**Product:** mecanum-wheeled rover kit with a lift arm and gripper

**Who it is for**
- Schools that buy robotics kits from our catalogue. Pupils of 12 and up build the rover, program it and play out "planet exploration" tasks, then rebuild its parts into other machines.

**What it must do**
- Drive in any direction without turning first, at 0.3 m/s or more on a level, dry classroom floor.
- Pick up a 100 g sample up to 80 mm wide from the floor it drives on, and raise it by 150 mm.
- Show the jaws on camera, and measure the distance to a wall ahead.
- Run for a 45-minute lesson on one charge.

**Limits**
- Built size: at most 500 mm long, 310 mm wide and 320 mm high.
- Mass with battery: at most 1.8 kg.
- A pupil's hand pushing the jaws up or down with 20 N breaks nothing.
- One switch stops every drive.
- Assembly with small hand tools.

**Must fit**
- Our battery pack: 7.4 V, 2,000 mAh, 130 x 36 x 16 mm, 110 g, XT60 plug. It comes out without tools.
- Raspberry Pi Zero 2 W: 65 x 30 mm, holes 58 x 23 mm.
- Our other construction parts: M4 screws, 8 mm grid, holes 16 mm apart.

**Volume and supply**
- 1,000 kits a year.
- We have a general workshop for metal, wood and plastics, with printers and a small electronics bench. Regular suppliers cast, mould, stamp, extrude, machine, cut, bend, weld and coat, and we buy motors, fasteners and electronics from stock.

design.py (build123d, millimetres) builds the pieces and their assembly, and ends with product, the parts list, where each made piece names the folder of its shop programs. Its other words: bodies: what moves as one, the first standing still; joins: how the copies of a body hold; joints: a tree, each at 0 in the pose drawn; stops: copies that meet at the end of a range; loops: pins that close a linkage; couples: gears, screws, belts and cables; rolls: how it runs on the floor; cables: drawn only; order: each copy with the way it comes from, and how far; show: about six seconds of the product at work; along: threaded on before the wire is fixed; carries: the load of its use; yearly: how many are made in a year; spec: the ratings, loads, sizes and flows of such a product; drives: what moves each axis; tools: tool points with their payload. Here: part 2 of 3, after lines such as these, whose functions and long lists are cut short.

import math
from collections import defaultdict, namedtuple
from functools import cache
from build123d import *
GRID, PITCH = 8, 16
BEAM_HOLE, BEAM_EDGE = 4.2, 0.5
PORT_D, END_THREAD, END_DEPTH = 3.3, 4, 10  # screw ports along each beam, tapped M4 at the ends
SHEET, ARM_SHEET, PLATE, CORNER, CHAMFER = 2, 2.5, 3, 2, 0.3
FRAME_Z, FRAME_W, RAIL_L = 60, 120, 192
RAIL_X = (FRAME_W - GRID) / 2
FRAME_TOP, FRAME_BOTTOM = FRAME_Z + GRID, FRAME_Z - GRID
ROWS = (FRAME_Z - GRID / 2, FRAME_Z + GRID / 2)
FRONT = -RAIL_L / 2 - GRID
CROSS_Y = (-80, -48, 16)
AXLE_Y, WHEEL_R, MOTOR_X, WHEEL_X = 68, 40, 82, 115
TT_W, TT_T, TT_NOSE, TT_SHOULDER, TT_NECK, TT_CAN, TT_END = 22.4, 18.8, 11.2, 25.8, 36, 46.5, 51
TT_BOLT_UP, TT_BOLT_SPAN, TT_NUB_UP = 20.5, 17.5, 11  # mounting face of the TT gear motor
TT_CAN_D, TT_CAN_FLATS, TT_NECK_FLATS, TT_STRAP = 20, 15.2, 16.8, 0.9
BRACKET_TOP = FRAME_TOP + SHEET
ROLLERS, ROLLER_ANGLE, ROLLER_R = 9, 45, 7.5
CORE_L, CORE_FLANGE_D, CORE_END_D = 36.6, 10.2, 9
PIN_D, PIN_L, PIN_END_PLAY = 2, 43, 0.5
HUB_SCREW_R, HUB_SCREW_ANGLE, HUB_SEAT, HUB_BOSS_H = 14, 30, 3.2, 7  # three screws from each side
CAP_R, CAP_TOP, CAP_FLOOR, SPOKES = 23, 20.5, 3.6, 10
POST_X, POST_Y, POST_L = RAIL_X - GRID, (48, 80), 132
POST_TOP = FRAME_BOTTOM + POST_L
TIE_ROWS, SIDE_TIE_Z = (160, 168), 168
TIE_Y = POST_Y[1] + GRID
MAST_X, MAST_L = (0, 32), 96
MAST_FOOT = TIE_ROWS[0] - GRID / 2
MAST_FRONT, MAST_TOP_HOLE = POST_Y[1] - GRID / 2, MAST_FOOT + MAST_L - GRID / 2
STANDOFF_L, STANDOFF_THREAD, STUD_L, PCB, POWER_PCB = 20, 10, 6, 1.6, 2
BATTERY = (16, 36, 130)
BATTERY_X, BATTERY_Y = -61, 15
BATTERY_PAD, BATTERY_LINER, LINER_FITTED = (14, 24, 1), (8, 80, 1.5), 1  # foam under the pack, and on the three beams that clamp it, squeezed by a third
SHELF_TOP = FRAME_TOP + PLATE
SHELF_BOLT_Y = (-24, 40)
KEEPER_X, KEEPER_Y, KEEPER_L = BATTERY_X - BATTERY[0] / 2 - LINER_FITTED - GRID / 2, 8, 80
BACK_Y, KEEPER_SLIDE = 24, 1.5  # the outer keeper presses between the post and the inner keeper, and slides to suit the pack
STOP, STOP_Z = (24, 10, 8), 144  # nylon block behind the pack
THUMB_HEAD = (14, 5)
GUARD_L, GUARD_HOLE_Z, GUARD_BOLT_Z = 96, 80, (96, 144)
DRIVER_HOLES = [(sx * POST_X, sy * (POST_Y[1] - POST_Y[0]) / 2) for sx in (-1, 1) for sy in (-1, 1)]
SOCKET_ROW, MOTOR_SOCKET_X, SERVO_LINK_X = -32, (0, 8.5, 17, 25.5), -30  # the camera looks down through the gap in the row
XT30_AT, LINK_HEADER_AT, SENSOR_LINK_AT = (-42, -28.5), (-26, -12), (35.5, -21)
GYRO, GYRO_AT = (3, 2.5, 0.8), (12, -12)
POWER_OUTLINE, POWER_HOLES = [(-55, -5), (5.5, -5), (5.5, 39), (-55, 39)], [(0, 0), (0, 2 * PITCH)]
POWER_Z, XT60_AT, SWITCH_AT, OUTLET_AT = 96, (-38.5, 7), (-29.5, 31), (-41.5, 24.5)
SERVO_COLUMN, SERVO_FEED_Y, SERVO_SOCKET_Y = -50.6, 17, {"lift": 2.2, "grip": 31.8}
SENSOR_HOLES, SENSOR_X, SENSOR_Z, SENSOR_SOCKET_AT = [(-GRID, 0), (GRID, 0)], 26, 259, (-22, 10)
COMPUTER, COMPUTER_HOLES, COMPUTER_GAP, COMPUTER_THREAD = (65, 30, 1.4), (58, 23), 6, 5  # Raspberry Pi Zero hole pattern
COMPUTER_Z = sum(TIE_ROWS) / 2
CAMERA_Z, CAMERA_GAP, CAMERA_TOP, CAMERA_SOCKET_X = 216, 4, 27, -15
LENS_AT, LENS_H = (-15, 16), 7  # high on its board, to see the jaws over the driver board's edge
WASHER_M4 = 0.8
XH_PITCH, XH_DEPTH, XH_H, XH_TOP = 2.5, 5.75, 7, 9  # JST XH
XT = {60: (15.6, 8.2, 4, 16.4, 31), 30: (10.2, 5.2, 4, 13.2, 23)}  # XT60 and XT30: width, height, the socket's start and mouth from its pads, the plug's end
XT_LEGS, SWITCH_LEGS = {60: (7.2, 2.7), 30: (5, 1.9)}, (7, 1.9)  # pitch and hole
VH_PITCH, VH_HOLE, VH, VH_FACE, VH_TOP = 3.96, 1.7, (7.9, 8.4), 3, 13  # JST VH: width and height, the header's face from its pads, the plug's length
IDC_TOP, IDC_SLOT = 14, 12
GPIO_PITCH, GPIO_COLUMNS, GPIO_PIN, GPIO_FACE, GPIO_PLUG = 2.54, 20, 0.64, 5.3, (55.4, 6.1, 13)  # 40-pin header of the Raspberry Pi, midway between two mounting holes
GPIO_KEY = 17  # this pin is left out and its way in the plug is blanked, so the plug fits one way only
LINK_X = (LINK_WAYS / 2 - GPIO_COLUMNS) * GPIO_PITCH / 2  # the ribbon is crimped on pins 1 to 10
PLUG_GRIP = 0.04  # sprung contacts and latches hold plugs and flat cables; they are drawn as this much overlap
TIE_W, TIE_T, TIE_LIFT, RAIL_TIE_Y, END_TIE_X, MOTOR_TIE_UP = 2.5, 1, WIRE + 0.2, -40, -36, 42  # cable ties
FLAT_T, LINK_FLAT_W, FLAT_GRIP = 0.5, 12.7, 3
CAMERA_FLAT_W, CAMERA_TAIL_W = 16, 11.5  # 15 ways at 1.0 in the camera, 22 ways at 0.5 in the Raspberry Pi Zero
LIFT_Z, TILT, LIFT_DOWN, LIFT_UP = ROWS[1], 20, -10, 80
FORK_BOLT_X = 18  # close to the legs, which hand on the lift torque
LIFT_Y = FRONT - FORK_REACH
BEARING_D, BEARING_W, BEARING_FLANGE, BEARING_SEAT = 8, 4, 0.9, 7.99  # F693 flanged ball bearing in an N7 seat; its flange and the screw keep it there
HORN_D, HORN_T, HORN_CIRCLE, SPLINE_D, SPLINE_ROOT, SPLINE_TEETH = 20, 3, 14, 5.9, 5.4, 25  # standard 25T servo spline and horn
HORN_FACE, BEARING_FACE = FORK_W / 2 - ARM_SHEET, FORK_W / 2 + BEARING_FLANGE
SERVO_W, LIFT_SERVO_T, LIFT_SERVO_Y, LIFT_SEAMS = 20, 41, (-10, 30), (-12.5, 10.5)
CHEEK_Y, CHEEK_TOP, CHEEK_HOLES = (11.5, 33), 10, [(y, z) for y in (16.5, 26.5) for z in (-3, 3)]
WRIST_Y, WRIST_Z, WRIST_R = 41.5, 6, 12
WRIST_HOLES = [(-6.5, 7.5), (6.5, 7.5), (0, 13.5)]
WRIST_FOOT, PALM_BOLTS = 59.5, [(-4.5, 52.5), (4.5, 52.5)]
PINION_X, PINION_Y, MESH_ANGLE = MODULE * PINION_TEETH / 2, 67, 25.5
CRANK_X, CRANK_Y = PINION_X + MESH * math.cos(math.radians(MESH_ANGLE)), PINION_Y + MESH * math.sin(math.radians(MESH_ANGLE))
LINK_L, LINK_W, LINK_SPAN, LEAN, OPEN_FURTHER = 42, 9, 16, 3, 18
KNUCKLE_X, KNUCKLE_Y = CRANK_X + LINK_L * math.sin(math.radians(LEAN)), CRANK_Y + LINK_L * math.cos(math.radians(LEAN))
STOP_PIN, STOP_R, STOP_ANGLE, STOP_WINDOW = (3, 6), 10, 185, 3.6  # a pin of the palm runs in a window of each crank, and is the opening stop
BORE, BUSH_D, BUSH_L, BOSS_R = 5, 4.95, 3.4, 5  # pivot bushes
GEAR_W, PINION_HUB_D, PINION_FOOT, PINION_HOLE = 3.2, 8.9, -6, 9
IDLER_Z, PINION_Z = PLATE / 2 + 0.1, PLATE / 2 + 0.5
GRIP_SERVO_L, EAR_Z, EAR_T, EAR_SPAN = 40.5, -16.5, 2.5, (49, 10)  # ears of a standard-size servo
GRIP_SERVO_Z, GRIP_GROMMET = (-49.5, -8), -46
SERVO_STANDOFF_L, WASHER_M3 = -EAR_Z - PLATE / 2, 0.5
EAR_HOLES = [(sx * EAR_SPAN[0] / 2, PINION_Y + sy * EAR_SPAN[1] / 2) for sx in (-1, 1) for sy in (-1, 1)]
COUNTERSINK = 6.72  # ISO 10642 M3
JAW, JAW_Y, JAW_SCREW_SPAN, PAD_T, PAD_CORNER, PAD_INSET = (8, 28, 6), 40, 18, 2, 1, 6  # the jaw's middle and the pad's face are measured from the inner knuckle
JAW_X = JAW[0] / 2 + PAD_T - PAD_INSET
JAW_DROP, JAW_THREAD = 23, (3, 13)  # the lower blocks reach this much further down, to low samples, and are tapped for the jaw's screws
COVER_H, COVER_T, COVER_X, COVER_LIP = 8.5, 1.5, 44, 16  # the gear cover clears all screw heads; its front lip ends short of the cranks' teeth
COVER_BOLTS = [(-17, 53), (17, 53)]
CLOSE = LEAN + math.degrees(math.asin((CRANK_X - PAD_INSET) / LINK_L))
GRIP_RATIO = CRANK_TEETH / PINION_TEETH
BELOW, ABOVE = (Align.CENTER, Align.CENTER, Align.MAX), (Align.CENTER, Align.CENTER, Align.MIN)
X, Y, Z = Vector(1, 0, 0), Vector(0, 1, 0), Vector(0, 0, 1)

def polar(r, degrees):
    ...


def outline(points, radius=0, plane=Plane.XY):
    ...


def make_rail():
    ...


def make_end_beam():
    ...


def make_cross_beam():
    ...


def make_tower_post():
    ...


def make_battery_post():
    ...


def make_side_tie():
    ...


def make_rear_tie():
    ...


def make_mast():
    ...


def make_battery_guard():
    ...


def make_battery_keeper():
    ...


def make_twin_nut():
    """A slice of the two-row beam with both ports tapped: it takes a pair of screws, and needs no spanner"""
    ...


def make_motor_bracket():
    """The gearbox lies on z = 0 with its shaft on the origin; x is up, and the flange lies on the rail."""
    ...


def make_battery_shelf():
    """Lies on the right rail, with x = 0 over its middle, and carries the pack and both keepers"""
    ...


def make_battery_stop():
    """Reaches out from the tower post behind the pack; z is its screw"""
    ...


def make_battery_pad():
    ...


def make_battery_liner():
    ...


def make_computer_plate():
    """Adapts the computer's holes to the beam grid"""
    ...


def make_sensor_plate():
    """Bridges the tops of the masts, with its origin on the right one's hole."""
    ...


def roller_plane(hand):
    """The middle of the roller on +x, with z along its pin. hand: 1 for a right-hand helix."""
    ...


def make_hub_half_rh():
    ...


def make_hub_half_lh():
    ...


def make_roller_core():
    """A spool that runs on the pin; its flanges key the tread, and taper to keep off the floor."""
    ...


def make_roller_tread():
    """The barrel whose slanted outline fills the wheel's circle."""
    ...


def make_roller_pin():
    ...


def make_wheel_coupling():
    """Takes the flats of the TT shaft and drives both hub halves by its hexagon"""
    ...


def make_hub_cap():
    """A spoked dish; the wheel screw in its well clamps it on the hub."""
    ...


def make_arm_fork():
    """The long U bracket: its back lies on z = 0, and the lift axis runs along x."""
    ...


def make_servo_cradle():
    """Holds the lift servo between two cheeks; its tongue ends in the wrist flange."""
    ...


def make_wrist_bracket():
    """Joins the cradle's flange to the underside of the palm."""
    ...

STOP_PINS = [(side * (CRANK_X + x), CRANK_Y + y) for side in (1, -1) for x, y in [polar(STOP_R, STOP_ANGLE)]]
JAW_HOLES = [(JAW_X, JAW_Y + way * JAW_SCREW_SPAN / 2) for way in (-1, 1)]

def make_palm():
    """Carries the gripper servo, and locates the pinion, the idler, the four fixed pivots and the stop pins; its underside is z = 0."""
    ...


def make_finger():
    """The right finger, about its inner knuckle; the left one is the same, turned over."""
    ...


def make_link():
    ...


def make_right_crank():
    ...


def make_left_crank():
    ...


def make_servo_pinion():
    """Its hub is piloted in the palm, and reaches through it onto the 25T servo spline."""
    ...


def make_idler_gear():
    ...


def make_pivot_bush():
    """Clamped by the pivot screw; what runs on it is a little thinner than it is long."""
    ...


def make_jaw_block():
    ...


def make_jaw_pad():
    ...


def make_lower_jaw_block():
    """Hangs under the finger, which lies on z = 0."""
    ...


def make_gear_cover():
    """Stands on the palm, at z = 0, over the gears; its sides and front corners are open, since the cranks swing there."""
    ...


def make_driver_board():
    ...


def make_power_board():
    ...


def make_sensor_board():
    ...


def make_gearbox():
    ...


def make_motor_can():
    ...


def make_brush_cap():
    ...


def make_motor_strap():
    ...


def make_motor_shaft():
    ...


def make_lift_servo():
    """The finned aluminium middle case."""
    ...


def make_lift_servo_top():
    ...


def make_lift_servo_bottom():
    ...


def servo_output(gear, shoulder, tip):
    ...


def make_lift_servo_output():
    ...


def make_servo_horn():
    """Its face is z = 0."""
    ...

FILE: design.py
@cache
def make_grip_servo():
    """z = 0 is the middle of the palm above it."""
    low, high = GRIP_SERVO_Z
    with BuildPart() as part:
        with BuildSketch(Plane.XY.offset(low)):
            with Locations((PINION_X, 0)):
                RectangleRounded(GRIP_SERVO_L, SERVO_W, 1.5)
        extrude(amount=high - low)
        fillet(part.edges().group_by(Axis.Z)[0], 1)
        with BuildSketch(Plane.XY.offset(low + 6), Plane.XY.offset(EAR_Z - EAR_T - 2)):  # seams of the three-part case
            with Locations((PINION_X, 0)):
                Rectangle(GRIP_SERVO_L + 2, SERVO_W + 2)
                RectangleRounded(GRIP_SERVO_L - 0.5, SERVO_W - 0.5, 1.25, mode=Mode.SUBTRACT)
        extrude(amount=0.3, mode=Mode.SUBTRACT)
        with BuildSketch(Plane.XY.offset(EAR_Z)):
            with Locations((PINION_X, 0)):
                RectangleRounded(EAR_SPAN[0] + 6.5, SERVO_W - 1, 2)
                with GridLocations(*EAR_SPAN, 2, 2):
                    Circle(2, mode=Mode.SUBTRACT)
        extrude(amount=-EAR_T)
        with Locations((PINION_X, 0, low)):
            with GridLocations(GRIP_SERVO_L - 6, SERVO_W - 6, 2, 2):  # case screws
                Cylinder(1.8, 1, align=ABOVE, mode=Mode.SUBTRACT)
            with Locations((-GRIP_SERVO_L / 2, 0, GRIP_GROMMET - low)):  # grommet of the lead
                Box(4, 6, 4)
        with Locations((0, 0, low)):  # idler boss in line with the output; kept low, so that it clears the floor at the end of the lift
            Cone(2.7, 3, 1.5, align=BELOW)
        with Locations((0, 0, high)):
            Cylinder(6.5, 1, align=ABOVE)
            Cylinder(3.53, 8, mode=Mode.SUBTRACT)
        with Locations((0, 0, high - 7.05)):
            Cylinder(8.2, 4.1, align=ABOVE, mode=Mode.SUBTRACT)
    return part.part


@cache
def make_grip_servo_output():
    return servo_output(GRIP_SERVO_Z[1] - 7, PINION_FOOT, PINION_FOOT + 4)


@cache
def make_bearing_outer():
    """The flange's outer face is z = 0."""
    profile = outline([(2.75, -0.2), (3.2, -0.2), (3.2, 0), (4.75, 0), (4.75, -BEARING_FLANGE), (BEARING_D / 2, -BEARING_FLANGE), (BEARING_D / 2, -BEARING_W), (3.2, -BEARING_W), (3.2, 0.2 - BEARING_W),
                       (2.75, 0.2 - BEARING_W), (2.75, -3), (2.42, -3), (2.42, -1), (2.75, -1)], plane=Plane.XZ)
    with BuildPart() as part:
        revolve(profile, Axis.Z)
    return part.part


@cache
def make_bearing_inner():
    profile = outline([(1.5, 0), (2.65, 0), (2.65, -0.97), (2.4, -0.97), (2.4, -3.03), (2.65, -3.03), (2.65, -BEARING_W), (1.5, -BEARING_W)], plane=Plane.XZ)
    with BuildPart() as part:
        revolve(profile, Axis.Z)
    return part.part


# ======================================================================== Bought: battery, modules, plugs and flat cables


@cache
def make_battery():
    with BuildPart() as part:
        Box(*BATTERY, align=ABOVE)
        fillet(part.edges(), 2.5)
    return part.part


def gpio_pins():
    """Number and place of each pin of the header, about its middle: pin 1 lies at -x, in the row at -y."""
    return [(k + 1, (k // 2 - (GPIO_COLUMNS - 1) / 2) * GPIO_PITCH, (k % 2 - 0.5) * GPIO_PITCH) for k in range(2 * GPIO_COLUMNS)]


@cache
def make_computer():
    length, width, thick = COMPUTER
    with BuildPart() as part:
        with BuildSketch():
            RectangleRounded(length, width, 3)
        extrude(amount=thick)
        with GridLocations(*COMPUTER_HOLES, 2, 2):
            Hole(2.75 / 2)
        with Locations([(x, COMPUTER_HOLES[1] / 2 + y) for _, x, y in gpio_pins()]):
            Hole(0.5)
        with Locations((0, 0, thick)):
            # Processor, radio, memory card, HDMI and two USB sockets
            for x, y, size in ((-2, -3, (15, 15, 1.2)), (15, 0, (12, 12, 1.6)), (-24, -2, (12, 12, 1.4)), (-19, -12.5, (11, 6, 3.3)), (8, -13, (7.6, 5.6, 2.6)), (20, -13, (7.6, 5.6, 2.6))):
                with Locations((x, y)):
                    Box(*size, align=ABOVE)
            with Locations((length / 2 - 2, 0)):  # camera socket
                Box(4, CAMERA_TAIL_W + 4.5, 2, align=ABOVE)
            with Locations((length / 2, 0, 1)):
                Box(2 * FLAT_GRIP, CAMERA_TAIL_W, FLAT_T - PLUG_GRIP, mode=Mode.SUBTRACT)
    return part.part


@cache
def make_camera():
    """About its lower hole; the lens looks along +z."""
    with BuildPart() as part:
        with BuildSketch():
            with Locations((-15, CAMERA_TOP)):
                RectangleRounded(40, 33, 2, align=(Align.CENTER, Align.MAX))
        extrude(amount=PCB)
        with Locations((0, 0), (0, PITCH), (-30, 0), (-30, PITCH)):
            Hole(BEAM_HOLE / 2)
        with Locations((*LENS_AT, PCB)):
            Box(8.5, 8.5, 3, align=ABOVE)
            Cylinder(4, LENS_H, align=ABOVE)
            with Locations((0, 0, LENS_H)):
                Cone(2, 3.4, 0.6, align=BELOW, mode=Mode.SUBTRACT)
        with Locations((CAMERA_SOCKET_X, CAMERA_TOP - 2.5, 0)):  # socket on the back
            Box(CAMERA_FLAT_W + 2, 5, 2.4, align=BELOW)
        with Locations((CAMERA_SOCKET_X, CAMERA_TOP, -1.2)):
            Box(CAMERA_FLAT_W, 2 * FLAT_GRIP, FLAT_T - PLUG_GRIP, mode=Mode.SUBTRACT)
    return part.part


@cache
def make_gyro():
    with BuildPart() as part:
        Box(*GYRO, align=ABOVE)
    return part.part


def xh_plug_outline(ways, grip=0):
    """JST XH housing: pin 1 lies at -x, and its two key ribs toward +y."""
    span = (ways - 1) * XH_PITCH
    with BuildSketch(Plane.XY.offset(1.5)) as sketch:
        Rectangle(span + 3.3 + grip, XH_DEPTH - 1.6 + grip)
        with Locations((-span / 2, XH_DEPTH / 2), (span / 2, XH_DEPTH / 2)):
            Rectangle(0.9, 1, align=(Align.CENTER, Align.MAX))
    return sketch.sketch


@cache
def make_xh_socket(ways):
    room = xh_plug_outline(ways)
    with BuildPart() as part:
        Box((ways - 1) * XH_PITCH + 4.9, XH_DEPTH, XH_H, align=ABOVE)
        extrude(room, XH_H, mode=Mode.SUBTRACT)
    return part.part


@cache
def make_xh_plug(ways):
    shape = xh_plug_outline(ways, PLUG_GRIP)
    with BuildPart() as part:
        extrude(shape, XH_TOP - 1.5)
        with Locations((0, 0, XH_TOP)):
            Box((ways - 1) * XH_PITCH + 4.8, XH_DEPTH - 1, 0.8, align=BELOW)
            with GridLocations(XH_PITCH, 1, ways, 1):
                Box(1.7, 2, 0.6, align=BELOW, mode=Mode.SUBTRACT)
    return part.part


def xt_outline(size, start, wall=0):
    """The keyed section of an XT plug, lying on z = 0 and facing +x."""
    half, high, bevel = XT[size][0] / 2 - wall, XT[size][1] - wall, XT[size][1] / 3.5
    return outline([(-half, wall), (half - bevel, wall), (half, wall + bevel), (half, high - bevel), (half - bevel, high), (-half, high)], 0.3, Plane.YZ.offset(start))


@cache
def make_xt_socket(size):
    width, height, start, mouth, _ = XT[size]
    shell, room = xt_outline(size, start), xt_outline(size, mouth, 0.7)
    with BuildPart() as part:
        extrude(shell, mouth - start, dir=X)
        extrude(room, 0.6 * (mouth - start), dir=-X, mode=Mode.SUBTRACT)
        with GridLocations(1, XT_LEGS[size][0], 1, 2):  # the two legs, which go on through the board
            Cylinder(height / 6, height * 0.65, align=ABOVE)
            with Locations((0, 0, height / 2)):
                Cylinder(height / 7, start, rotation=(0, 90, 0), align=ABOVE)
    return part.part


@cache
def make_xt_plug(size):
    width, height, start, mouth, end = XT[size]
    shell, nose = xt_outline(size, mouth), xt_outline(size, mouth, 0.7 - PLUG_GRIP / 2)
    with BuildPart() as part:
        extrude(shell, end - mouth, dir=X)
        extrude(nose, 0.6 * (mouth - start), dir=-X)
        with Locations([(mouth + 2 + 1.5 * k, -0.5, z) for k in range(4) for z in (0, height)]):  # finger grip
            Box(0.7, width / 2, 0.6, mode=Mode.SUBTRACT)
    return part.part


@cache
def make_main_switch():
    """A right-angle toggle switch, its lever along +y."""
    with BuildPart() as part:
        Box(13, 12, 8, align=ABOVE)
        with Locations(Plane((0, 6, 4), z_dir=Y)):
            Cylinder(3, 5, align=ABOVE)
            Cone(1.2, 1.6, 13, align=ABOVE)
            with Locations((0, 0, 13)):
                Sphere(1.7)
    return part.part


@cache
def make_vh_socket():
    """JST VH side-entry header: its two posts point along z, pin 1 at -x, and the ramp for the latch lies toward +y."""
    with BuildPart() as part:
        Box(*VH, VH_FACE + 2, align=BELOW)
        with GridLocations(VH_PITCH, 1, 2, 1):
            Box(1.14, 1.14, 7.7, align=ABOVE)
        with Locations((0, VH[1] / 2, -2)):
            Box(4, 0.8, 1.5, align=(Align.CENTER, Align.MIN, Align.MIN))
    return part.part


@cache
def make_vh_plug():
    with BuildPart() as part:
        Box(VH[0], VH[1] - 0.6, VH_TOP, align=ABOVE)
        with Locations((0, VH[1] / 2 - 0.3, 5)):  # the latch rocks on this web
            Box(4, 1.3, 1.5, align=(Align.CENTER, Align.MIN, Align.MIN))
            with Locations((0, 1.3, -8)):
                Box(5, 1, 14, align=(Align.CENTER, Align.MIN, Align.MIN))
        with GridLocations(VH_PITCH, 1, 2, 1):
            Box(1.14 - PLUG_GRIP, 1.14 - PLUG_GRIP, 8.5, align=ABOVE, mode=Mode.SUBTRACT)
            with Locations((0, 0, VH_TOP)):
                Box(3, 4, 0.6, align=BELOW, mode=Mode.SUBTRACT)
    return part.part


@cache
def make_cable_tie(width, depth, corner):
    """Drawn tight round a bundle of this size, with its head on +y."""
    with BuildPart() as part:
        with BuildSketch():
            RectangleRounded(width + 2 * TIE_T, depth + 2 * TIE_T, corner + TIE_T)
            RectangleRounded(width, depth, corner, mode=Mode.SUBTRACT)
        extrude(amount=TIE_W / 2, both=True)
        with Locations((0, depth / 2)):
            Box(4.5, 3.5, 4.5, align=(Align.CENTER, Align.MIN, Align.CENTER))
    return part.part


def idc_outline(grip=0):
    with BuildSketch(Plane.XY.offset(2.5)) as sketch:
        Rectangle(17.4 + grip, 6.2 + grip)
        Rectangle(3.8, 4.2, align=(Align.CENTER, Align.MAX))
    return sketch.sketch


@cache
def make_link_header():
    """2 x 5 box header, pitch 2.54: pin 1 lies at -x, on the side of the key."""
    room = idc_outline()
    with BuildPart() as part:
        Box(20.3, 8.4, 9, align=ABOVE)
        extrude(room, 9, mode=Mode.SUBTRACT)
    return part.part


@cache
def make_link_plug():
    shape = idc_outline(PLUG_GRIP)
    with BuildPart() as part:
        extrude(shape, 7)
        with Locations((0, 0, 9)):
            Box(17.4, 6.2, IDC_TOP - 9, align=ABOVE)
        with Locations((0, 3.1, IDC_SLOT)):
            Box(LINK_FLAT_W, 2 * FLAT_GRIP, FLAT_T, mode=Mode.SUBTRACT)
    return part.part


@cache
def make_gpio_header():
    """A right-angle header: its pins point along z, and their legs along y into the board, so that the plug lies flat."""
    pins = [(x, y) for number, x, y in gpio_pins() if number != GPIO_KEY]
    with BuildPart() as part:
        Box(GPIO_COLUMNS * GPIO_PITCH, 2 * GPIO_PITCH, 2.5, align=BELOW)
        for row in (-GPIO_PITCH / 2, GPIO_PITCH / 2):
            with Locations([(x, y - GPIO_PIN / 2, y - GPIO_FACE - GPIO_PIN / 2) for x, y in pins if y == row]):
                Box(GPIO_PIN, GPIO_PIN, GPIO_FACE - row + 6, align=(Align.CENTER, Align.MIN, Align.MIN))
                Box(GPIO_PIN, GPIO_PITCH - row + 2.8, GPIO_PIN, align=(Align.CENTER, Align.MIN, Align.MIN))
    return part.part


@cache
def make_gpio_plug():
    """Its strain relief leads the ribbon out of its back."""
    with BuildPart() as part:
        Box(*GPIO_PLUG, align=ABOVE)
        with Locations([(x, y) for number, x, y in gpio_pins() if number != GPIO_KEY]):
            Box(GPIO_PIN - PLUG_GRIP, GPIO_PIN - PLUG_GRIP, 6.5, align=ABOVE, mode=Mode.SUBTRACT)
        with Locations((LINK_X, 0, GPIO_PLUG[2])):
            Box(LINK_FLAT_W, FLAT_T, 2 * FLAT_GRIP, mode=Mode.SUBTRACT)
    return part.part


def flat_sections(start, way, end):
    """Planes along a ribbon from one socket to another. start, end: the mouth of each, with x across and z leading out; way: (point, across) between them."""
    points = [start.origin, *(Vector(p) for p, _ in way), end.origin]
    acrosses = [start.x_dir, *(Vector(a).normalized() for _, a in way), end.x_dir]
    path = Edge.make_spline(points, [start.z_dir, -end.z_dir], scale=False)
    marks = [0, *(path.param_at_point(p) for p in points[1:-1]), 1]
    planes = []
    for t in (k / 48 for k in range(49)):
        i = min(sum(m <= t for m in marks) - 1, len(marks) - 2)
        share, along = (t - marks[i]) / (marks[i + 1] - marks[i]), path % t
        across = acrosses[i] * (1 - share) + acrosses[i + 1] * share
        planes.append(Plane(path @ t, x_dir=across - along * across.dot(along), z_dir=along))
    return planes


def flat_widths(count, width, tail):
    """A tapered cable narrows over the last eighth but one of its length."""
    return [tail + (width - tail) * min(max(8 * (1 - k / (count - 1)) - 1, 0), 1) for k in range(count)]


def flat_cable(start, way, end, width, tail):
    planes = flat_sections(start, way, end)
    sections = [[plane.from_local_coords((u * w / 2, v * FLAT_T / 2, 0)) for u, v in ((1, 1), (-1, 1), (-1, -1), (1, -1))] for plane, w in zip(planes, flat_widths(len(planes), width, tail))]
    edges = [[Edge.make_line(run[0] - start.z_dir * FLAT_GRIP, run[0]), Edge.make_spline(list(run)), Edge.make_line(run[-1], run[-1] - end.z_dir * FLAT_GRIP)] for run in zip(*sections)]
    sides = [Face.make_surface_from_curves(a, b) for k in range(4) for a, b in zip(edges[k - 1], edges[k])]
    ends = [Face(Wire.make_polygon([edge[k] @ -k for edge in edges])) for k in (0, -1)]
    with BuildPart() as part:
        add(Solid(Shell(sides + ends)))
    return part.part


def mouth(spot, point, across, out):
    return Plane(spot * Plane(point, x_dir=across, z_dir=out).location)


def camera_way():
    way = [((-16, 76, 250), (0.7, 0.5, -0.2)), ((-21, 83, 253), (0.7, 0.4, -0.4)), ((-35, 92, 243), (0.6, 0.7, -0.3)), ((-56, 106, 234), (0.7, 0.7, -0.2)), ((-65, 107, 217), (0.8, 0.3, 0.1)),
           ((-77, 101, 187), (0.9, -0.5, -0.1)), ((-85, 100, 160), (0.6, -0.7, -0.2)), ((-77, 104, 153), (0.7, 0.2, 0.1)), ((-60, 106, 155), (-0.1, 0.4, 0.8)), ((-45, 102, 163), (-0.1, 0.3, 0.8))]
    return mouth(CAMERA, (CAMERA_SOCKET_X, CAMERA_TOP, -1.2), X, Y), way, mouth(COMPUTER_BOARD, (COMPUTER[0] / 2, 0, COMPUTER[2] + 1), Y, X)


def link_way():
    way = [((-35, 52, 223), Y), ((-28, 52, 233), (-0.2, 1, 0.2)), ((-10, 54, 241), (-0.2, 1, 0.6)), ((13, 56, 246), (0, 1, 0.6)), ((34, 59, 240), (-0.1, 1, 0.2)), ((52, 68, 224), (-0.7, 0.7, -0.3)),
           ((53, 86, 219), (-0.8, -0.2, -0.5)), ((40, 98, 217), (-0.5, -0.8, -0.1)), ((24, 102, 208), (-0.7, -0.4, 0.4))]
    return mouth(LINK_PLUGS[0], (0, 3.1, IDC_SLOT), X, Y), way, mouth(LINK_PLUGS[1], (LINK_X, 0, GPIO_PLUG[2]), X, Z)


@cache
def make_camera_cable():
    return flat_cable(*camera_way(), CAMERA_FLAT_W, CAMERA_TAIL_W)


@cache
def make_link_cable():
    return flat_cable(*link_way(), LINK_FLAT_W, LINK_FLAT_W)


# ======================================================================== Bought: fasteners

# Head diameter and height
HEADS = {("ISO7380", 4): (7.6, 2.2), ("ISO7380", 3): (5.7, 1.65), ("ISO7380", 2.5): (4.7, 1.4), ("ISO7045", 3): (5.6, 2.4), ("ISO7045", 2): (4, 1.6), ("TAPPING", 2.2): (4.2, 1.8)}
# ISO 10511: across flats, height of the hexagon and height in all
NUTS = {4: (7, 3.2, 5), 3: (5.5, 2.4, 4), 2.5: (5, 2, 2.75)}


@cache
def make_screw(standard, d, length):
    with BuildPart() as part:
        if standard == "ISO10642":
            top = 0
            Cone(d / 2, COUNTERSINK / 2, (COUNTERSINK - d) / 2, align=BELOW)
        else:
            across, top = HEADS[standard, d]
            shoulder, crown = (0.15, 0.2) if standard == "ISO7380" else (0.45, 0.3)
            with BuildSketch(Plane.XZ):
                with BuildLine():
                    dome = RadiusArc((crown * across, top), (across / 2, shoulder * top), across / 2)
                    Polyline(dome @ 1, (across / 2, 0), (0, 0), (0, top), dome @ 0)
                make_face()
            revolve(axis=Axis.Z)
        Cylinder(d / 2, length, align=BELOW)
        chamfer(part.edges().group_by(Axis.Z)[0], (0.4 if standard == "TAPPING" else 0.12) * d)
        with BuildSketch(Plane.XY.offset(top)):
            if standard in ("ISO7380", "ISO10642"):
                RegularPolygon(0.32 * d, 6, major_radius=False)
            else:
                Rectangle(0.9 * d, 0.22 * d)
                Rectangle(0.22 * d, 0.9 * d)
        extrude(amount=-0.35 * d, mode=Mode.SUBTRACT)
    return part.part


@cache
def make_lock_nut(d):
    flats, height, top = NUTS[d]
    corner = flats / math.sqrt(3)
    bevel = 0.8 * (corner - flats / 2)
    edges = outline([(0, 0), (flats / 2 - 0.1, 0), (corner + 0.1, bevel), (corner + 0.1, height - bevel), (flats / 2 - 0.1, height), (0, height)], plane=Plane.XZ)
    with BuildPart() as part:
        with BuildSketch():
            RegularPolygon(corner, 6)
        extrude(amount=height)
        revolve(edges, Axis.Z, mode=Mode.INTERSECT)
        with Locations((0, 0, height)):
            Cone(0.47 * flats, 0.4 * flats, top - height, align=ABOVE)
        Hole(d / 2)
    return part.part


@cache
def make_spacer(bore, outside, length):
    with BuildPart() as part:
        Cylinder(outside / 2, length, align=ABOVE)
        Hole(bore / 2)
    return part.part


@cache
def make_standoff(d, flats, length, depth, stud=0):
    """A hexagon, tapped from its top."""
    with BuildPart() as part:
        with BuildSketch():
            RegularPolygon(flats / 2, 6, major_radius=False)
        extrude(amount=length)
        if stud:
            Cylinder(d / 2, stud, align=BELOW)
        with Locations((0, 0, length)):
            Cylinder(d / 2, depth, align=BELOW, mode=Mode.SUBTRACT)
    return part.part


@cache
def make_thumb_screw():
    across, high = THUMB_HEAD
    with BuildPart() as part:
        with BuildSketch():
            Circle(across / 2)
            with PolarLocations(across / 2 + 0.3, 16):
                Circle(0.9, mode=Mode.SUBTRACT)
        extrude(amount=high)
        Cylinder(END_THREAD / 2, END_DEPTH, align=BELOW)
        chamfer(part.edges().group_by(Axis.Z)[0], 0.5)
    return part.part


@cache
def make_stop_pin():
    with BuildPart() as part:
        Cylinder(STOP_PIN[0] / 2, STOP_PIN[1], align=ABOVE)
        chamfer(part.edges().filter_by(GeomType.CIRCLE), CHAMFER)
    return part.part


# ======================================================================== Where each copy stands, in the order of assembly

PLACES, SPOT = defaultdict(list), {}
BODIES, JOINTS, JOINS, ORDER = defaultdict(list, frame=[]), [], [], []


def at(origin, z=Z, x=None):
    return Plane(origin, x_dir=x, z_dir=z).location


def point(spot, *local):
    return [round(v, 3) for v in (spot * Pos(*local)).position]


def axis(spot, local=Z):
    return [round(v, 5) for v in (spot * Pos(local)).position - spot.position]


def place(piece, *spots, body="frame"):
    """Adds copies of a piece to a body, and gives their names."""
    names = [f"{piece}-{len(PLACES[piece]) + k + 1}" for k in range(len(spots))]
    PLACES[piece] += spots
    SPOT.update(zip(names, spots))
    BODIES[body] += names
    return names


def put(copies, way=None, travel=30, steps=ORDER):
    """Steps of assembly. Unless a way is given, each copy comes down its own z."""
    ways = defaultdict(list)
    for copy in copies:
        ways[tuple(way or axis(SPOT[copy]))].append(copy)
    steps += [{"put": names, "from": list(w), "travel": travel} for w, names in ways.items()]
    return copies


def length_of(screw):
    return float(screw.rpartition("x")[2])


def screws(screw, heads, body="frame", steps=ORDER):
    return put(place(screw, *heads, body=body), travel=length_of(screw) + 4, steps=steps)


def nuts(screw, nut, heads, grip, body="frame", steps=ORDER):
    put(place(nut, *[h * at((0, 0, -grip), -Z, X) for h in heads], body=body), travel=round(length_of(screw) - grip + 0.1, 1), steps=steps)


def bolts(screw, nut, heads, grip, body="frame", steps=ORDER):
    screws(screw, heads, body, steps)
    nuts(screw, nut, heads, grip, body, steps)


def bolt_pairs(screw, middles, grip):
    """Two screws one grid step apart along x, into a twin nut."""
    for middle in middles:
        put(place("Twin nut", middle * at((0, 0, -grip), Y, -Z)), axis(middle, -Z), 3)
    screws(screw, [m * Pos(k * GRID / 2, 0) for m in middles for k in SIDES])


def hinge(name, on, moves, spot, **more):
    JOINTS.append({"name": name, "type": "hinge", "on": on, "moves": moves, "at": point(spot, 0, 0, 0), "axis": axis(spot), **more})


SIDES = (-1, 1)
CORNERS = {"front right": (-1, -1), "rear right": (-1, 1), "front left": (1, -1), "rear left": (1, 1)}

# ---- Frame
rails = place("Rail", *[at((sx * RAIL_X, -RAIL_L / 2, FRAME_Z), X, Y) for sx in SIDES])
ORDER.append({"put": rails[:1]})
put(place("Cross beam", *[at((GRID - FRAME_W / 2, y, ROWS[1]), Z, X) for y in CROSS_Y]), X)
put(rails[1:], X)
screws("Screw M4x16", [at((sx * FRAME_W / 2, y, ROWS[1]), X * sx) for sx in SIDES for y in CROSS_Y])
put(place("End beam", *[at((sy * FRAME_W / 2, sy * (RAIL_L + GRID) / 2, FRAME_Z), Y * sy, X * -sy) for sy in SIDES]))
screws("Screw M4x16", [at((sx * RAIL_X, -sy * FRONT, z), Y * sy) for sx in SIDES for sy in SIDES for z in ROWS])

# ---- Tower posts, and the battery's shelf
put(place("Tower post", *[at((sx * POST_X, y, FRAME_BOTTOM), Y, Z) for sx in SIDES for y in POST_Y]), Z)
bolt_pairs("Screw M4x22", [at((sx * FRAME_W / 2, y, FRAME_Z), X * sx, Z) for sx in SIDES for y in POST_Y], 2 * GRID)
put(place("Battery shelf", Pos(-RAIL_X, 0, FRAME_TOP)), -X)
bolts("Screw M4x25", "Lock nut M4", [at((-RAIL_X, y, SHELF_TOP), Z, Y) for y in SHELF_BOLT_Y], 2 * GRID + PLATE)

# ---- Fork of the arm
FORK = at((0, FRONT, LIFT_Z), -Y, X)
put(place("Arm fork", FORK))
bolt_pairs("Fork screw M4x16", [at((sx * FORK_BOLT_X, FRONT - ARM_SHEET, FRAME_Z), -Y, Z) for sx in SIDES], GRID + ARM_SHEET)

# ---- Gear motors: each is bolted to its bracket first, and the bracket to the rail while nothing stands above it
MOTORS = {corner: at((sx * MOTOR_X, sy * AXLE_Y, WHEEL_R), X * sx, Z) for corner, (sx, sy) in CORNERS.items()}
for corner, motor in MOTORS.items():
    steps = [{"put": place("Motor bracket", motor * at((0, 0, -TT_T / 2), -Z, X))}]
    unit = [place(piece, motor)[0] for piece in ("Gearbox", "Motor can", "Brush cap", "Motor strap")]
    put(unit + place("Motor shaft", motor, body=f"{corner} wheel"), steps=steps)
    bolts("Screw M3x25", "Lock nut M3", [motor * at((TT_BOLT_UP, k * TT_BOLT_SPAN / 2, TT_T / 2), Z, Y) for k in SIDES], TT_T + SHEET, steps=steps)
    ORDER.append({"group": f"{corner} motor", "steps": steps})
    put([f"@{corner} motor"], axis(motor), 40)
    hinge(f"{corner} wheel", "frame", f"{corner} wheel", at(motor.position, X))
bolt_pairs("Screw M4x25", [at((sx * RAIL_X, sy * AXLE_Y, BRACKET_TOP), Z, Y) for sx, sy in CORNERS.values()], 2 * GRID + SHEET)

# ---- Top of the tower; the computer's standoffs are fitted to their plate first
put(place("Side tie", *[at((sx * RAIL_X, POST_Y[0] - GRID / 2, SIDE_TIE_Z), X * sx, Y) for sx in SIDES]))
bolts("Screw M4x22", "Lock nut M4", [at((sx * FRAME_W / 2, y, SIDE_TIE_Z), X * sx, Z) for sx in SIDES for y in POST_Y], 2 * GRID)
put(place("Rear tie", at((-POST_X - GRID / 2, TIE_Y, COMPUTER_Z), Y, X)))
bolts("Screw M4x22", "Lock nut M4", [at((sx * POST_X, TIE_Y + GRID / 2, TIE_ROWS[0]), Y, X) for sx in SIDES], 2 * GRID)
put(place("Mast", *[at((x, POST_Y[1], MAST_FOOT), Y, Z) for x in MAST_X]), Z)
COMPUTER_SEAT = at((0, TIE_Y + GRID / 2, COMPUTER_Z), Y, -X)
COMPUTER_FEET = [COMPUTER_SEAT * Pos(sx * COMPUTER_HOLES[0] / 2, sy * COMPUTER_HOLES[1] / 2, SHEET) for sx in SIDES for sy in SIDES]
steps = [{"put": place("Computer plate", COMPUTER_SEAT)}]
put(place("Computer standoff", *COMPUTER_FEET), steps=steps)
put(place("Lock nut M2.5", *[foot * at((0, 0, -SHEET), -Z, X) for foot in COMPUTER_FEET]), steps=steps)
ORDER.append({"group": "computer plate", "steps": steps})
put(["@computer plate"], Y)
bolt_pairs("Screw M4x25", [at((x, TIE_Y + GRID / 2 + SHEET, COMPUTER_Z), Y, Z) for x in MAST_X], 2 * GRID + SHEET)
put(place("Sensor plate", at((MAST_X[0], MAST_FRONT, MAST_TOP_HOLE), -Y, X)))
bolts("Screw M4x16", "Lock nut M4", [at((x, MAST_FRONT - SHEET, MAST_TOP_HOLE), -Y, X) for x in MAST_X], GRID + SHEET)

# ---- Boards, each with its sockets soldered on
SOCKETS = {}


def socket(name, piece, plug, spot, board_copy, steps):
    copy = put(place(piece, spot), axis(SPOT[board_copy]), steps=steps)[0]
    JOINS.append([copy, board_copy, "solder"])
    SOCKETS[name] = (copy, plug, spot)


def fitted(piece, spot):
    """A board as a group of its own."""
    copy = place(piece, spot)[0]
    ORDER.append({"group": piece, "steps": [{"put": [copy]}]})
    return copy, ORDER[-1]["steps"]


COMPUTER_BOARD = COMPUTER_SEAT * Pos(0, 0, SHEET + COMPUTER_GAP)
copy, steps = fitted("Computer", COMPUTER_BOARD)
socket("computer", "GPIO header", "GPIO plug", COMPUTER_BOARD * at((0, COMPUTER_HOLES[1] / 2 + GPIO_FACE, COMPUTER[2] + GPIO_PITCH), Y, X), copy, steps)
put(["@Computer"], Y)
screws("Screw M2.5x5", [foot * Pos(0, 0, COMPUTER_GAP + COMPUTER[2]) for foot in COMPUTER_FEET])

# The power board lies on the front of its post: that leaves 15 for a finger between the battery plug and the motor
POWER = at((-POST_X, POST_Y[0] - GRID / 2 - WASHER_M4, POWER_Z), -Y, X)
copy, steps = fitted("Power board", POWER)
socket("battery", "XT60 socket", "XT60 plug", POWER * at((*XT60_AT, POWER_PCB), Z, -Y), copy, steps)
socket("outlet", "Socket VH2", "Plug VH2", POWER * at((OUTLET_AT[0], OUTLET_AT[1] + VH_FACE, POWER_PCB + VH[1] / 2), Y, -X), copy, steps)
socket("servo feed", "Socket XH6", "Plug XH6", POWER * at((SERVO_COLUMN, SERVO_FEED_Y, POWER_PCB), Z, Y), copy, steps)
for name, y in SERVO_SOCKET_Y.items():
    socket(name, "Socket XH3", "Plug XH3", POWER * at((SERVO_COLUMN, y, POWER_PCB), Z, Y), copy, steps)
JOINS.append([put(place("Main switch", POWER * Pos(*SWITCH_AT, POWER_PCB)), steps=steps)[0], copy, "solder"])
put(place("Nylon washer M4", *[POWER * at((x, y, 0), -Z, X) for x, y in POWER_HOLES]), steps=steps)
put(["@Power board"], -Y)
bolts("Screw M4x16", "Lock nut M4", [POWER * at((x, y, POWER_PCB), Z, Y) for x, y in POWER_HOLES], POWER_PCB + WASHER_M4 + GRID)

DRIVER = Pos(0, sum(POST_Y) / 2, POST_TOP + STANDOFF_L)
put(place("Standoff", *[DRIVER * Pos(x, y, -STANDOFF_L) for x, y in DRIVER_HOLES]))
copy, steps = fitted("Driver board", DRIVER)
socket("supply", "XT30 socket", "XT30 plug", DRIVER * at((*XT30_AT, PCB), Z, -X), copy, steps)
socket("driver", "Link header", "Link plug", DRIVER * at((*LINK_HEADER_AT, PCB), Z, Y), copy, steps)
socket("servo link", "Socket XH6", "Plug XH6", DRIVER * Pos(SERVO_LINK_X, SOCKET_ROW, PCB), copy, steps)
socket("sensor link", "Socket XH4", "Plug XH4", DRIVER * Pos(*SENSOR_LINK_AT, PCB), copy, steps)
for name, x in zip(CORNERS, MOTOR_SOCKET_X):
    socket(name, "Socket XH2", "Plug XH2", DRIVER * Pos(x, SOCKET_ROW, PCB), copy, steps)
JOINS.append([put(place("Gyro", DRIVER * Pos(*GYRO_AT, PCB)), steps=steps)[0], copy, "solder"])
put(["@Driver board"], -Y, 70)
screws("Screw M4x10", [DRIVER * Pos(x, y, PCB) for x, y in DRIVER_HOLES])

CAMERA = at((MAST_X[0], MAST_FRONT - CAMERA_GAP, CAMERA_Z), -Y, X)
put(place("Camera spacer", *[CAMERA * Pos(0, y, -CAMERA_GAP) for y in (0, PITCH)]), travel=8)
put(place("Camera", CAMERA), -X, 60)
bolts("Screw M4x20", "Lock nut M4", [CAMERA * Pos(0, y, PCB) for y in (0, PITCH)], PCB + CAMERA_GAP + GRID)

SENSOR = at((SENSOR_X, MAST_FRONT - SHEET - 0.5, SENSOR_Z), -Y, X)
put(place("Nylon washer M3", *[SENSOR * Pos(x, y, -0.5) for x, y in SENSOR_HOLES]))
copy, steps = fitted("Sensor board", SENSOR)
socket("sensor", "Side socket XH4", "Plug XH4", SENSOR * at((*SENSOR_SOCKET_AT, PCB + XH_DEPTH / 2), -Y, X), copy, steps)
put(["@Sensor board"], -Y)
bolts("Screw M3x10", "Lock nut M3", [SENSOR * Pos(x, y, PCB) for x, y in SENSOR_HOLES], PCB + 0.5 + SHEET)

# ---- Battery stand; it follows the power board, whose screws it covers
BATTERY_STOP = at((-POST_X, POST_Y[0] - GRID / 2, STOP_Z), -Y, X)
put(place("Battery stop", BATTERY_STOP))
bolts("Screw M4x25", "Lock nut M4", [BATTERY_STOP * Pos(0, 0, STOP[1])], STOP[1] + GRID)
put(place("Battery post", at((-POST_X, 0, FRAME_BOTTOM), Y, Z)), Z)
bolt_pairs("Screw M4x22", [at((-FRAME_W / 2, 0, FRAME_Z), -X, Z)], 2 * GRID)
put(place("Battery guard", at((-POST_X - GRID / 2, -GRID, SHELF_TOP), -Y, Z)), Z, GUARD_L + 10)
bolts("Screw M4x22", "Lock nut M4", [at((-POST_X, -1.5 * GRID, z), -Y, Z) for z in GUARD_BOLT_Z], 2 * GRID)
put(place("Battery keeper", at((-POST_X, BACK_Y, SHELF_TOP), Y, Z)), X)
screws("Screw M4x10", [at((-POST_X, BACK_Y, FRAME_TOP), -Z)])

# ---- Wheels: the top rollers point along the diagonals
TREADS = {}
for corner, (sx, sy) in CORNERS.items():
    wheel, hand, body = at((sx * WHEEL_X, sy * AXLE_Y, WHEEL_R), X * sx, Z), -sx * sy, f"{corner} wheel"
    out, turned = axis(wheel), wheel * Rot(180, 0, 0)
    TREADS[body], groups = [], []
    for k in range(ROLLERS):
        roller, spot = f"{corner} roller {k + 1}", wheel * Rot(0, 0, 180 + k * 360 / ROLLERS) * roller_plane(hand).location
        core, tread = place("Roller core", spot, body=roller) + place("Roller tread", spot, body=roller)
        JOINS.append([tread, core, "overmould"])
        hinge(roller, body, roller, spot)
        steps = [{"put": [core]}]
        put([tread], travel=CORE_L + 2, steps=steps)  # the tread is moulded onto the core, not pushed on
        put(place("Roller pin", spot, body=body), travel=PIN_L + 2, steps=steps)
        ORDER.append({"group": roller, "steps": steps})
        TREADS[body].append(tread)
        groups.append("@" + roller)
    halves = [wheel * Rot(0, 0, 180), turned * Rot(0, 0, 180)]
    outer, inner = place("Hub half RH" if hand > 0 else "Hub half LH", *halves, body=body)
    steps = [{"put": [inner]}]
    put(groups, out, 40, steps)
    put([outer], out, 25, steps)
    screws("Tapping screw 2.2x9.5", [h * Pos(*polar(HUB_SCREW_R, -hand * HUB_SCREW_ANGLE + 120 * k), HUB_SEAT) for h in halves for k in range(3)], body, steps)
    ORDER.append({"group": body, "steps": steps})
    coupling = put(place("Wheel coupling", wheel, body=body))[0]
    JOINS += [[coupling, held, "press"] for held in (BODIES[body][0], inner, outer)]
    put(["@" + body], out, 40)
    put(place("Hub cap", wheel, body=body))
    screws("Tapping screw 2.2x25", [wheel * Pos(0, 0, CAP_FLOOR)], body)

# ---- Lift: the servo's output stands still in the fork, and its case swings
ARM = Pos(0, LIFT_Y, LIFT_Z) * Rot(-TILT, 0, 0) * Rot(0, 0, 180)
AHEAD, UP = axis(ARM, Y), axis(ARM)
LIFT_SERVO, HORN = ARM * at((0, 0, 0), -X, Y), at((HORN_FACE, LIFT_Y, LIFT_Z), X, Z)
steps = [{"put": place("Servo cradle", ARM, body="arm")}]
put(place("Wrist bracket", ARM, body="arm"), AHEAD, steps=steps)  # before the servo, which covers its nuts
bolts("Wrist screw M3x10", "Black lock nut M3", [ARM * at((x, WRIST_Y + ARM_SHEET, z), Y, X) for x, z in WRIST_HOLES], 2 * ARM_SHEET, "arm", steps)
unit = [place(piece, LIFT_SERVO, body="arm")[0] for piece in ("Lift servo", "Lift servo top", "Lift servo bottom")]
put(unit + place("Lift servo output", HORN * Pos(0, 0, -HORN_FACE)), UP, steps=steps)
screws("Screw M2x8", [ARM * at((sx * (LIFT_SERVO_T / 2 + ARM_SHEET), y, z), X * sx) for sx in SIDES for y, z in CHEEK_HOLES], "arm", steps)
put(place("Servo horn", HORN), steps=steps)
ORDER.append({"group": "lift", "steps": steps})
put(["@lift"], AHEAD, 40)
screws("Screw M3x6", [HORN])
screws("Screw M3x6", [HORN * Pos(*polar(HORN_CIRCLE / 2, 90 * k), ARM_SHEET) for k in range(4)])
BEARING = at((-BEARING_FACE, LIFT_Y, LIFT_Z), -X)
put(place("Bearing outer ring", BEARING) + place("Bearing inner ring", BEARING, body="arm"), travel=10)
JOINS.append(["Bearing outer ring-1", "Arm fork-1", "press"])
screws("Screw M3x10", [BEARING], "arm")
hinge("lift", "frame", "arm", at((0, LIFT_Y, LIFT_Z), -X), range=[LIFT_DOWN - TILT, LIFT_UP - TILT])

# ---- Gripper: built on its back. Cranks and upper links stand on their screw heads in a nest, with the bushes on the screws,
# and palm, fingers, lower links and nuts are laid on from one side
PINION, IDLER = ARM * Pos(-PINION_X, PINION_Y), ARM * Pos(PINION_X, PINION_Y)
DOWN = axis(ARM, -Z)
steps = [{"put": place("Palm", ARM * Pos(0, 0, -PLATE / 2), body="arm")}]
pins = put(place("Stop pin", *[ARM * Pos(x, y, -PLATE / 2) for x, y in STOP_PINS], body="arm"), steps=steps)
JOINS += [[pin, "Palm-1", "press"] for pin in pins]
put(place("Servo standoff", *[ARM * at((x, y, EAR_Z), Z, Y) for x, y in EAR_HOLES], body="arm"), DOWN, steps=steps)
screws("Countersunk screw M3x8", [ARM * at((x, y, PLATE / 2), Z, Y) for x, y in EAR_HOLES], "arm", steps)
ORDER.append({"group": "palm", "steps": steps})

hinge("grip", "arm", "pinion", PINION, range=[round(-OPEN_FURTHER * GRIP_RATIO, 1), math.floor(10 * CLOSE * GRIP_RATIO) / 10])
hinge("idler", "arm", "idler", IDLER)
levers, closing = [], []
LOOPS = []
for side, sx in (("right", 1), ("left", -1)):
    over = Rot(0, 90 - 90 * sx, 0)  # the left pieces lie turned over
    inner, outer = (ARM * Pos(sx * x, CRANK_Y) * Rot(0, 0, -sx * LEAN) for x in (CRANK_X, CRANK_X + LINK_SPAN))
    finger = ARM * Pos(sx * KNUCKLE_X, KNUCKLE_Y)
    tip = [{"put": place("Finger", finger * over, body=f"{side} finger")}]
    blocks = put(place("Jaw block", finger * Pos(sx * JAW_X, JAW_Y, (PLATE + JAW[2]) / 2), body=f"{side} finger")
                 + place("Lower jaw block", finger * at((sx * JAW_X, JAW_Y, -PLATE / 2), -Z, X), body=f"{side} finger"), steps=tip)
    screws("Screw M3x20", [finger * at((sx * x, y, PLATE / 2 + JAW[2]), Z, Y) for x, y in JAW_HOLES], f"{side} finger", tip)
    pad = put(place("Jaw pad", finger * at((sx * (PAD_T - PAD_INSET), JAW_Y, -JAW_DROP / 2), X * -sx, Y), body=f"{side} finger"), steps=tip)
    JOINS += [[pad[0], block, "glue"] for block in blocks]
    ORDER.append({"group": f"{side} finger", "steps": tip})
    pairs = ((f"{side} crank", inner, f"{side.capitalize()} crank", PLATE, "Pan screw M3x14"), (f"{side} link", outer, "Link", SHEET, "Pan screw M3x12"))
    put([f"@{side} finger"], DOWN, steps=closing)
    for body, spot, piece, thick, screw in pairs:
        heads = [spot * Pos(0, y, BUSH_L / 2 + thick) for y in (0, LINK_L)]
        steps = [{"put": place(piece, spot * Pos(0, 0, (BUSH_L + thick) / 2) * over, body=body)}]
        screws(screw, heads, body, steps)
        put(place("Pivot bush", spot, spot * Pos(0, LINK_L), body=body), DOWN, steps=steps)
        ORDER.append({"group": body, "steps": steps})
        levers.append("@" + body)
        put(place("Link", spot * Pos(0, 0, -(BUSH_L + SHEET) / 2), body=body), DOWN, steps=closing)
        nuts(screw, "Black lock nut M3", heads, thick + BUSH_L + SHEET, body, closing)
        hinge(body, "arm", body, spot)
    hinge(f"{side} knuckle", f"{side} crank", f"{side} finger", finger)
    LOOPS.append({"between": [f"{side} link", f"{side} finger"], "at": point(outer, 0, LINK_L, 0), "axis": UP})
steps = [{"put": levers}, {"put": ["@palm"], "from": DOWN, "travel": 30}, *closing]
put(place("Pivot bush", IDLER * Pos(0, 0, (PLATE + BUSH_L) / 2), body="arm"), steps=steps)
put(place("Idler gear", IDLER * Pos(0, 0, IDLER_Z), body="idler"), steps=steps)
put(place("Washer M3", IDLER * Pos(0, 0, PLATE / 2 + BUSH_L), body="arm"), steps=steps)
bolts("Pan screw M3x12", "Black lock nut M3", [IDLER * Pos(0, 0, PLATE / 2 + BUSH_L + WASHER_M3)], PLATE + BUSH_L + WASHER_M3, "arm", steps)
put(place("Grip servo", PINION, body="arm") + place("Grip servo output", PINION, body="pinion"), DOWN, steps=steps)
put(place("Servo pinion", PINION * Pos(0, 0, PINION_Z), body="pinion"), steps=steps)  # centres the servo before its ears are clamped
screws("Pan screw M3x12", [PINION * Pos(0, 0, PINION_Z + GEAR_W)], "pinion", steps)
screws("Pan screw M3x8", [ARM * at((x, y, EAR_Z - EAR_T), -Z, Y) for x, y in EAR_HOLES], "arm", steps)
ORDER.append({"group": "gripper", "steps": steps})
ORDER.append({"put": ["@gripper"], "path": [[0.5 * v for v in UP], [40 * v for v in AHEAD]]})
bolts("Countersunk screw M3x10", "Lock nut M3", [ARM * at((x, y, PLATE / 2), Z, X) for x, y in PALM_BOLTS], PLATE + ARM_SHEET, "arm")
put(place("Gear cover", ARM * Pos(0, 0, PLATE / 2), body="arm"))  # after the palm's screws, which it hides
bolts("Screw M3x16", "Lock nut M3", [ARM * at((x, y, PLATE / 2 + COVER_H), Z, X) for x, y in COVER_BOLTS], COVER_H + PLATE, "arm")

# ---- Battery, plugs and flat cables; the battery is plugged in last
BATTERY_FOOT = Pos(BATTERY_X, BATTERY_Y, SHELF_TOP + BATTERY_PAD[2])
LINER_Z = SHELF_TOP + BATTERY_PAD[2] + BATTERY_LINER[1] / 2  # the liners stand proud of the beams' sawn ends
put(place("Battery pad", Pos(BATTERY_X, BATTERY_Y, SHELF_TOP)), -X)
liners = put(place("Battery liner", *[at((-POST_X - GRID / 2, y, LINER_Z), -X, Y) for y in (0, BACK_Y)]))
ORDER.append({"put": place("Battery", BATTERY_FOOT), "path": [[-GRID, 0, 0], [-80, -25, 0]]})  # between the guard and the power board's plugs
steps = [{"put": place("Battery keeper", at((KEEPER_X, KEEPER_Y, SHELF_TOP), Y, Z))}]
liners += put(place("Battery liner", at((KEEPER_X + GRID / 2, KEEPER_Y, LINER_Z), X, Y)), steps=steps)
ORDER.append({"group": "keeper", "steps": steps})
put(["@keeper"], -X, 80)
put(place("Thumb screw", at((KEEPER_X, KEEPER_Y, FRAME_TOP), -Z)), travel=END_DEPTH + 4)
JOINS += [[foam, beam, "glue"] for foam, beam in zip(("Battery pad-1", *liners), ("Battery shelf-1", "Battery post-1", "Battery keeper-1", "Battery keeper-2"))]
PLUGS = {}
for name in sorted(SOCKETS, key=lambda name: name == "battery"):
    copy, plug, spot = SOCKETS[name]
    PLUGS[name] = put(place(plug, spot), axis(spot, X if plug.startswith("XT") else Z), 10)[0]
    JOINS.append([PLUGS[name], copy, "press"])  # held by its sprung contacts, and pulled out by hand
LINK_PLUGS = [SPOT[PLUGS[name]] for name in ("driver", "computer")]
ORDER += [{"put": place(piece, Location()), "in_place": "threaded"} for piece in ("Camera cable", "Link cable")]
JOINS += [["Camera cable-1", end, "press"] for end in ("Camera-1", "Computer-1")]  # each socket has a latch that opens
JOINS += [["Link cable-1", PLUGS["driver"], "crimp"], ["Link cable-1", PLUGS["computer"], "crimp"]]
ties = place("Rail tie", at((TIE_LIFT / 2 - RAIL_X, RAIL_TIE_Y, FRAME_Z + TIE_LIFT / 2), Y, Z))
ties += place("End tie", at((END_TIE_X, FRONT + (GRID + TIE_LIFT) / 2, FRAME_Z), -X, Z))
ties += place("Motor tie", *[motor * at((MOTOR_TIE_UP, 0, -TIE_LIFT / 2), X, -Y) for motor in MOTORS.values()])
ORDER.append({"put": ties, "in_place": "tied"})
JOINS += [[tie, held, "tie"] for tie, held in zip(ties, ("Rail-1", "End beam-1", *(f"Motor can-{k + 1}" for k in range(len(MOTORS)))))]


if __name__ == "__main__":
    assembly = Compound(children=[
        *[p * make_rail() for p in PLACES["Rail"]],  # Rail
        *[p * make_end_beam() for p in PLACES["End beam"]],  # End beam
        *[p * make_cross_beam() for p in PLACES["Cross beam"]],  # Cross beam
        *[p * make_tower_post() for p in PLACES["Tower post"]],  # Tower post
        *[p * make_side_tie() for p in PLACES["Side tie"]],  # Side tie
        *[p * make_rear_tie() for p in PLACES["Rear tie"]],  # Rear tie
        *[p * make_mast() for p in PLACES["Mast"]],  # Mast
        *[p * make_battery_post() for p in PLACES["Battery post"]],  # Battery post
        *[p * make_battery_guard() for p in PLACES["Battery guard"]],  # Battery guard
        *[p * make_battery_keeper() for p in PLACES["Battery keeper"]],  # Battery keeper
        *[p * make_battery_stop() for p in PLACES["Battery stop"]],  # Battery stop
        *[p * make_twin_nut() for p in PLACES["Twin nut"]],  # Twin nut
        *[p * make_battery_shelf() for p in PLACES["Battery shelf"]],  # Battery shelf
        *[p * make_computer_plate() for p in PLACES["Computer plate"]],  # Computer plate
        *[p * make_sensor_plate() for p in PLACES["Sensor plate"]],  # Sensor plate
        *[p * make_motor_bracket() for p in PLACES["Motor bracket"]],  # Motor bracket
        *[p * make_gearbox() for p in PLACES["Gearbox"]],  # Gearbox
        *[p * make_motor_can() for p in PLACES["Motor can"]],  # Motor can
        *[p * make_brush_cap() for p in PLACES["Brush cap"]],  # Brush cap
        *[p * make_motor_strap() for p in PLACES["Motor strap"]],  # Motor strap
        *[p * make_motor_shaft() for p in PLACES["Motor shaft"]],  # Motor shaft
        *[p * make_wheel_coupling() for p in PLACES["Wheel coupling"]],  # Wheel coupling
        *[p * make_hub_half_rh() for p in PLACES["Hub half RH"]],  # Hub half RH
        *[p * make_hub_half_lh() for p in PLACES["Hub half LH"]],  # Hub half LH
        *[p * make_roller_core() for p in PLACES["Roller core"]],  # Roller core
        *[p * make_roller_tread() for p in PLACES["Roller tread"]],  # Roller tread
        *[p * make_roller_pin() for p in PLACES["Roller pin"]],  # Roller pin
        *[p * make_hub_cap() for p in PLACES["Hub cap"]],  # Hub cap
        *[p * make_arm_fork() for p in PLACES["Arm fork"]],  # Arm fork
        *[p * make_lift_servo() for p in PLACES["Lift servo"]],  # Lift servo
        *[p * make_lift_servo_top() for p in PLACES["Lift servo top"]],  # Lift servo top
        *[p * make_lift_servo_bottom() for p in PLACES["Lift servo bottom"]],  # Lift servo bottom
        *[p * make_lift_servo_output() for p in PLACES["Lift servo output"]],  # Lift servo output
        *[p * make_servo_horn() for p in PLACES["Servo horn"]],  # Servo horn
        *[p * make_bearing_outer() for p in PLACES["Bearing outer ring"]],  # Bearing outer ring
        *[p * make_bearing_inner() for p in PLACES["Bearing inner ring"]],  # Bearing inner ring
        *[p * make_servo_cradle() for p in PLACES["Servo cradle"]],  # Servo cradle
        *[p * make_wrist_bracket() for p in PLACES["Wrist bracket"]],  # Wrist bracket
        *[p * make_palm() for p in PLACES["Palm"]],  # Palm
        *[p * make_grip_servo() for p in PLACES["Grip servo"]],  # Grip servo
        *[p * make_grip_servo_output() for p in PLACES["Grip servo output"]],  # Grip servo output
        *[p * make_servo_pinion() for p in PLACES["Servo pinion"]],  # Servo pinion
        *[p * make_idler_gear() for p in PLACES["Idler gear"]],  # Idler gear
        *[p * make_right_crank() for p in PLACES["Right crank"]],  # Right crank
        *[p * make_left_crank() for p in PLACES["Left crank"]],  # Left crank
        *[p * make_link() for p in PLACES["Link"]],  # Link
        *[p * make_pivot_bush() for p in PLACES["Pivot bush"]],  # Pivot bush
        *[p * make_finger() for p in PLACES["Finger"]],  # Finger
        *[p * make_jaw_block() for p in PLACES["Jaw block"]],  # Jaw block
        *[p * make_lower_jaw_block() for p in PLACES["Lower jaw block"]],  # Lower jaw block
        *[p * make_gear_cover() for p in PLACES["Gear cover"]],  # Gear cover
        *[p * make_jaw_pad() for p in PLACES["Jaw pad"]],  # Jaw pad
        *[p * make_battery() for p in PLACES["Battery"]],  # Battery
        *[p * make_battery_pad() for p in PLACES["Battery pad"]],  # Battery pad
        *[p * make_battery_liner() for p in PLACES["Battery liner"]],  # Battery liner
        *[p * make_power_board() for p in PLACES["Power board"]],  # Power board
        *[p * make_driver_board() for p in PLACES["Driver board"]],  # Driver board
        *[p * make_sensor_board() for p in PLACES["Sensor board"]],  # Sensor board
        *[p * make_computer() for p in PLACES["Computer"]],  # Computer
        *[p * make_camera() for p in PLACES["Camera"]],  # Camera
        *[p * make_gyro() for p in PLACES["Gyro"]],  # Gyro
        *[p * make_main_switch() for p in PLACES["Main switch"]],  # Main switch
        *[p * make_vh_socket() for p in PLACES["Socket VH2"]],  # Socket VH2
        *[p * make_vh_plug() for p in PLACES["Plug VH2"]],  # Plug VH2
        *[p * make_xt_socket(60) for p in PLACES["XT60 socket"]],  # XT60 socket
        *[p * make_xt_plug(60) for p in PLACES["XT60 plug"]],  # XT60 plug
        *[p * make_xt_socket(30) for p in PLACES["XT30 socket"]],  # XT30 socket
        *[p * make_xt_plug(30) for p in PLACES["XT30 plug"]],  # XT30 plug
        *[p * make_xh_socket(2) for p in PLACES["Socket XH2"]],  # Socket XH2
        *[p * make_xh_socket(3) for p in PLACES["Socket XH3"]],  # Socket XH3
        *[p * make_xh_socket(4) for p in PLACES["Socket XH4"]],  # Socket XH4
        *[p * make_xh_socket(6) for p in PLACES["Socket XH6"]],  # Socket XH6
        *[p * make_xh_socket(4) for p in PLACES["Side socket XH4"]],  # Side socket XH4
        *[p * make_xh_plug(2) for p in PLACES["Plug XH2"]],  # Plug XH2
        *[p * make_xh_plug(3) for p in PLACES["Plug XH3"]],  # Plug XH3
        *[p * make_xh_plug(4) for p in PLACES["Plug XH4"]],  # Plug XH4
        *[p * make_xh_plug(6) for p in PLACES["Plug XH6"]],  # Plug XH6
        *[p * make_link_header() for p in PLACES["Link header"]],  # Link header
        *[p * make_link_plug() for p in PLACES["Link plug"]],  # Link plug
        *[p * make_gpio_header() for p in PLACES["GPIO header"]],  # GPIO header
        *[p * make_gpio_plug() for p in PLACES["GPIO plug"]],  # GPIO plug
        *[p * make_link_cable() for p in PLACES["Link cable"]],  # Link cable
        *[p * make_camera_cable() for p in PLACES["Camera cable"]],  # Camera cable
        *[p * make_cable_tie(2 * GRID + TIE_LIFT, GRID + TIE_LIFT, BEAM_EDGE) for p in PLACES["Rail tie"]],  # Rail tie
        *[p * make_cable_tie(2 * GRID, GRID + TIE_LIFT, BEAM_EDGE) for p in PLACES["End tie"]],  # End tie
        *[p * make_cable_tie(TT_CAN_D, TT_NECK_FLATS + 2 * TT_STRAP + TIE_LIFT, 4.5) for p in PLACES["Motor tie"]],  # Motor tie
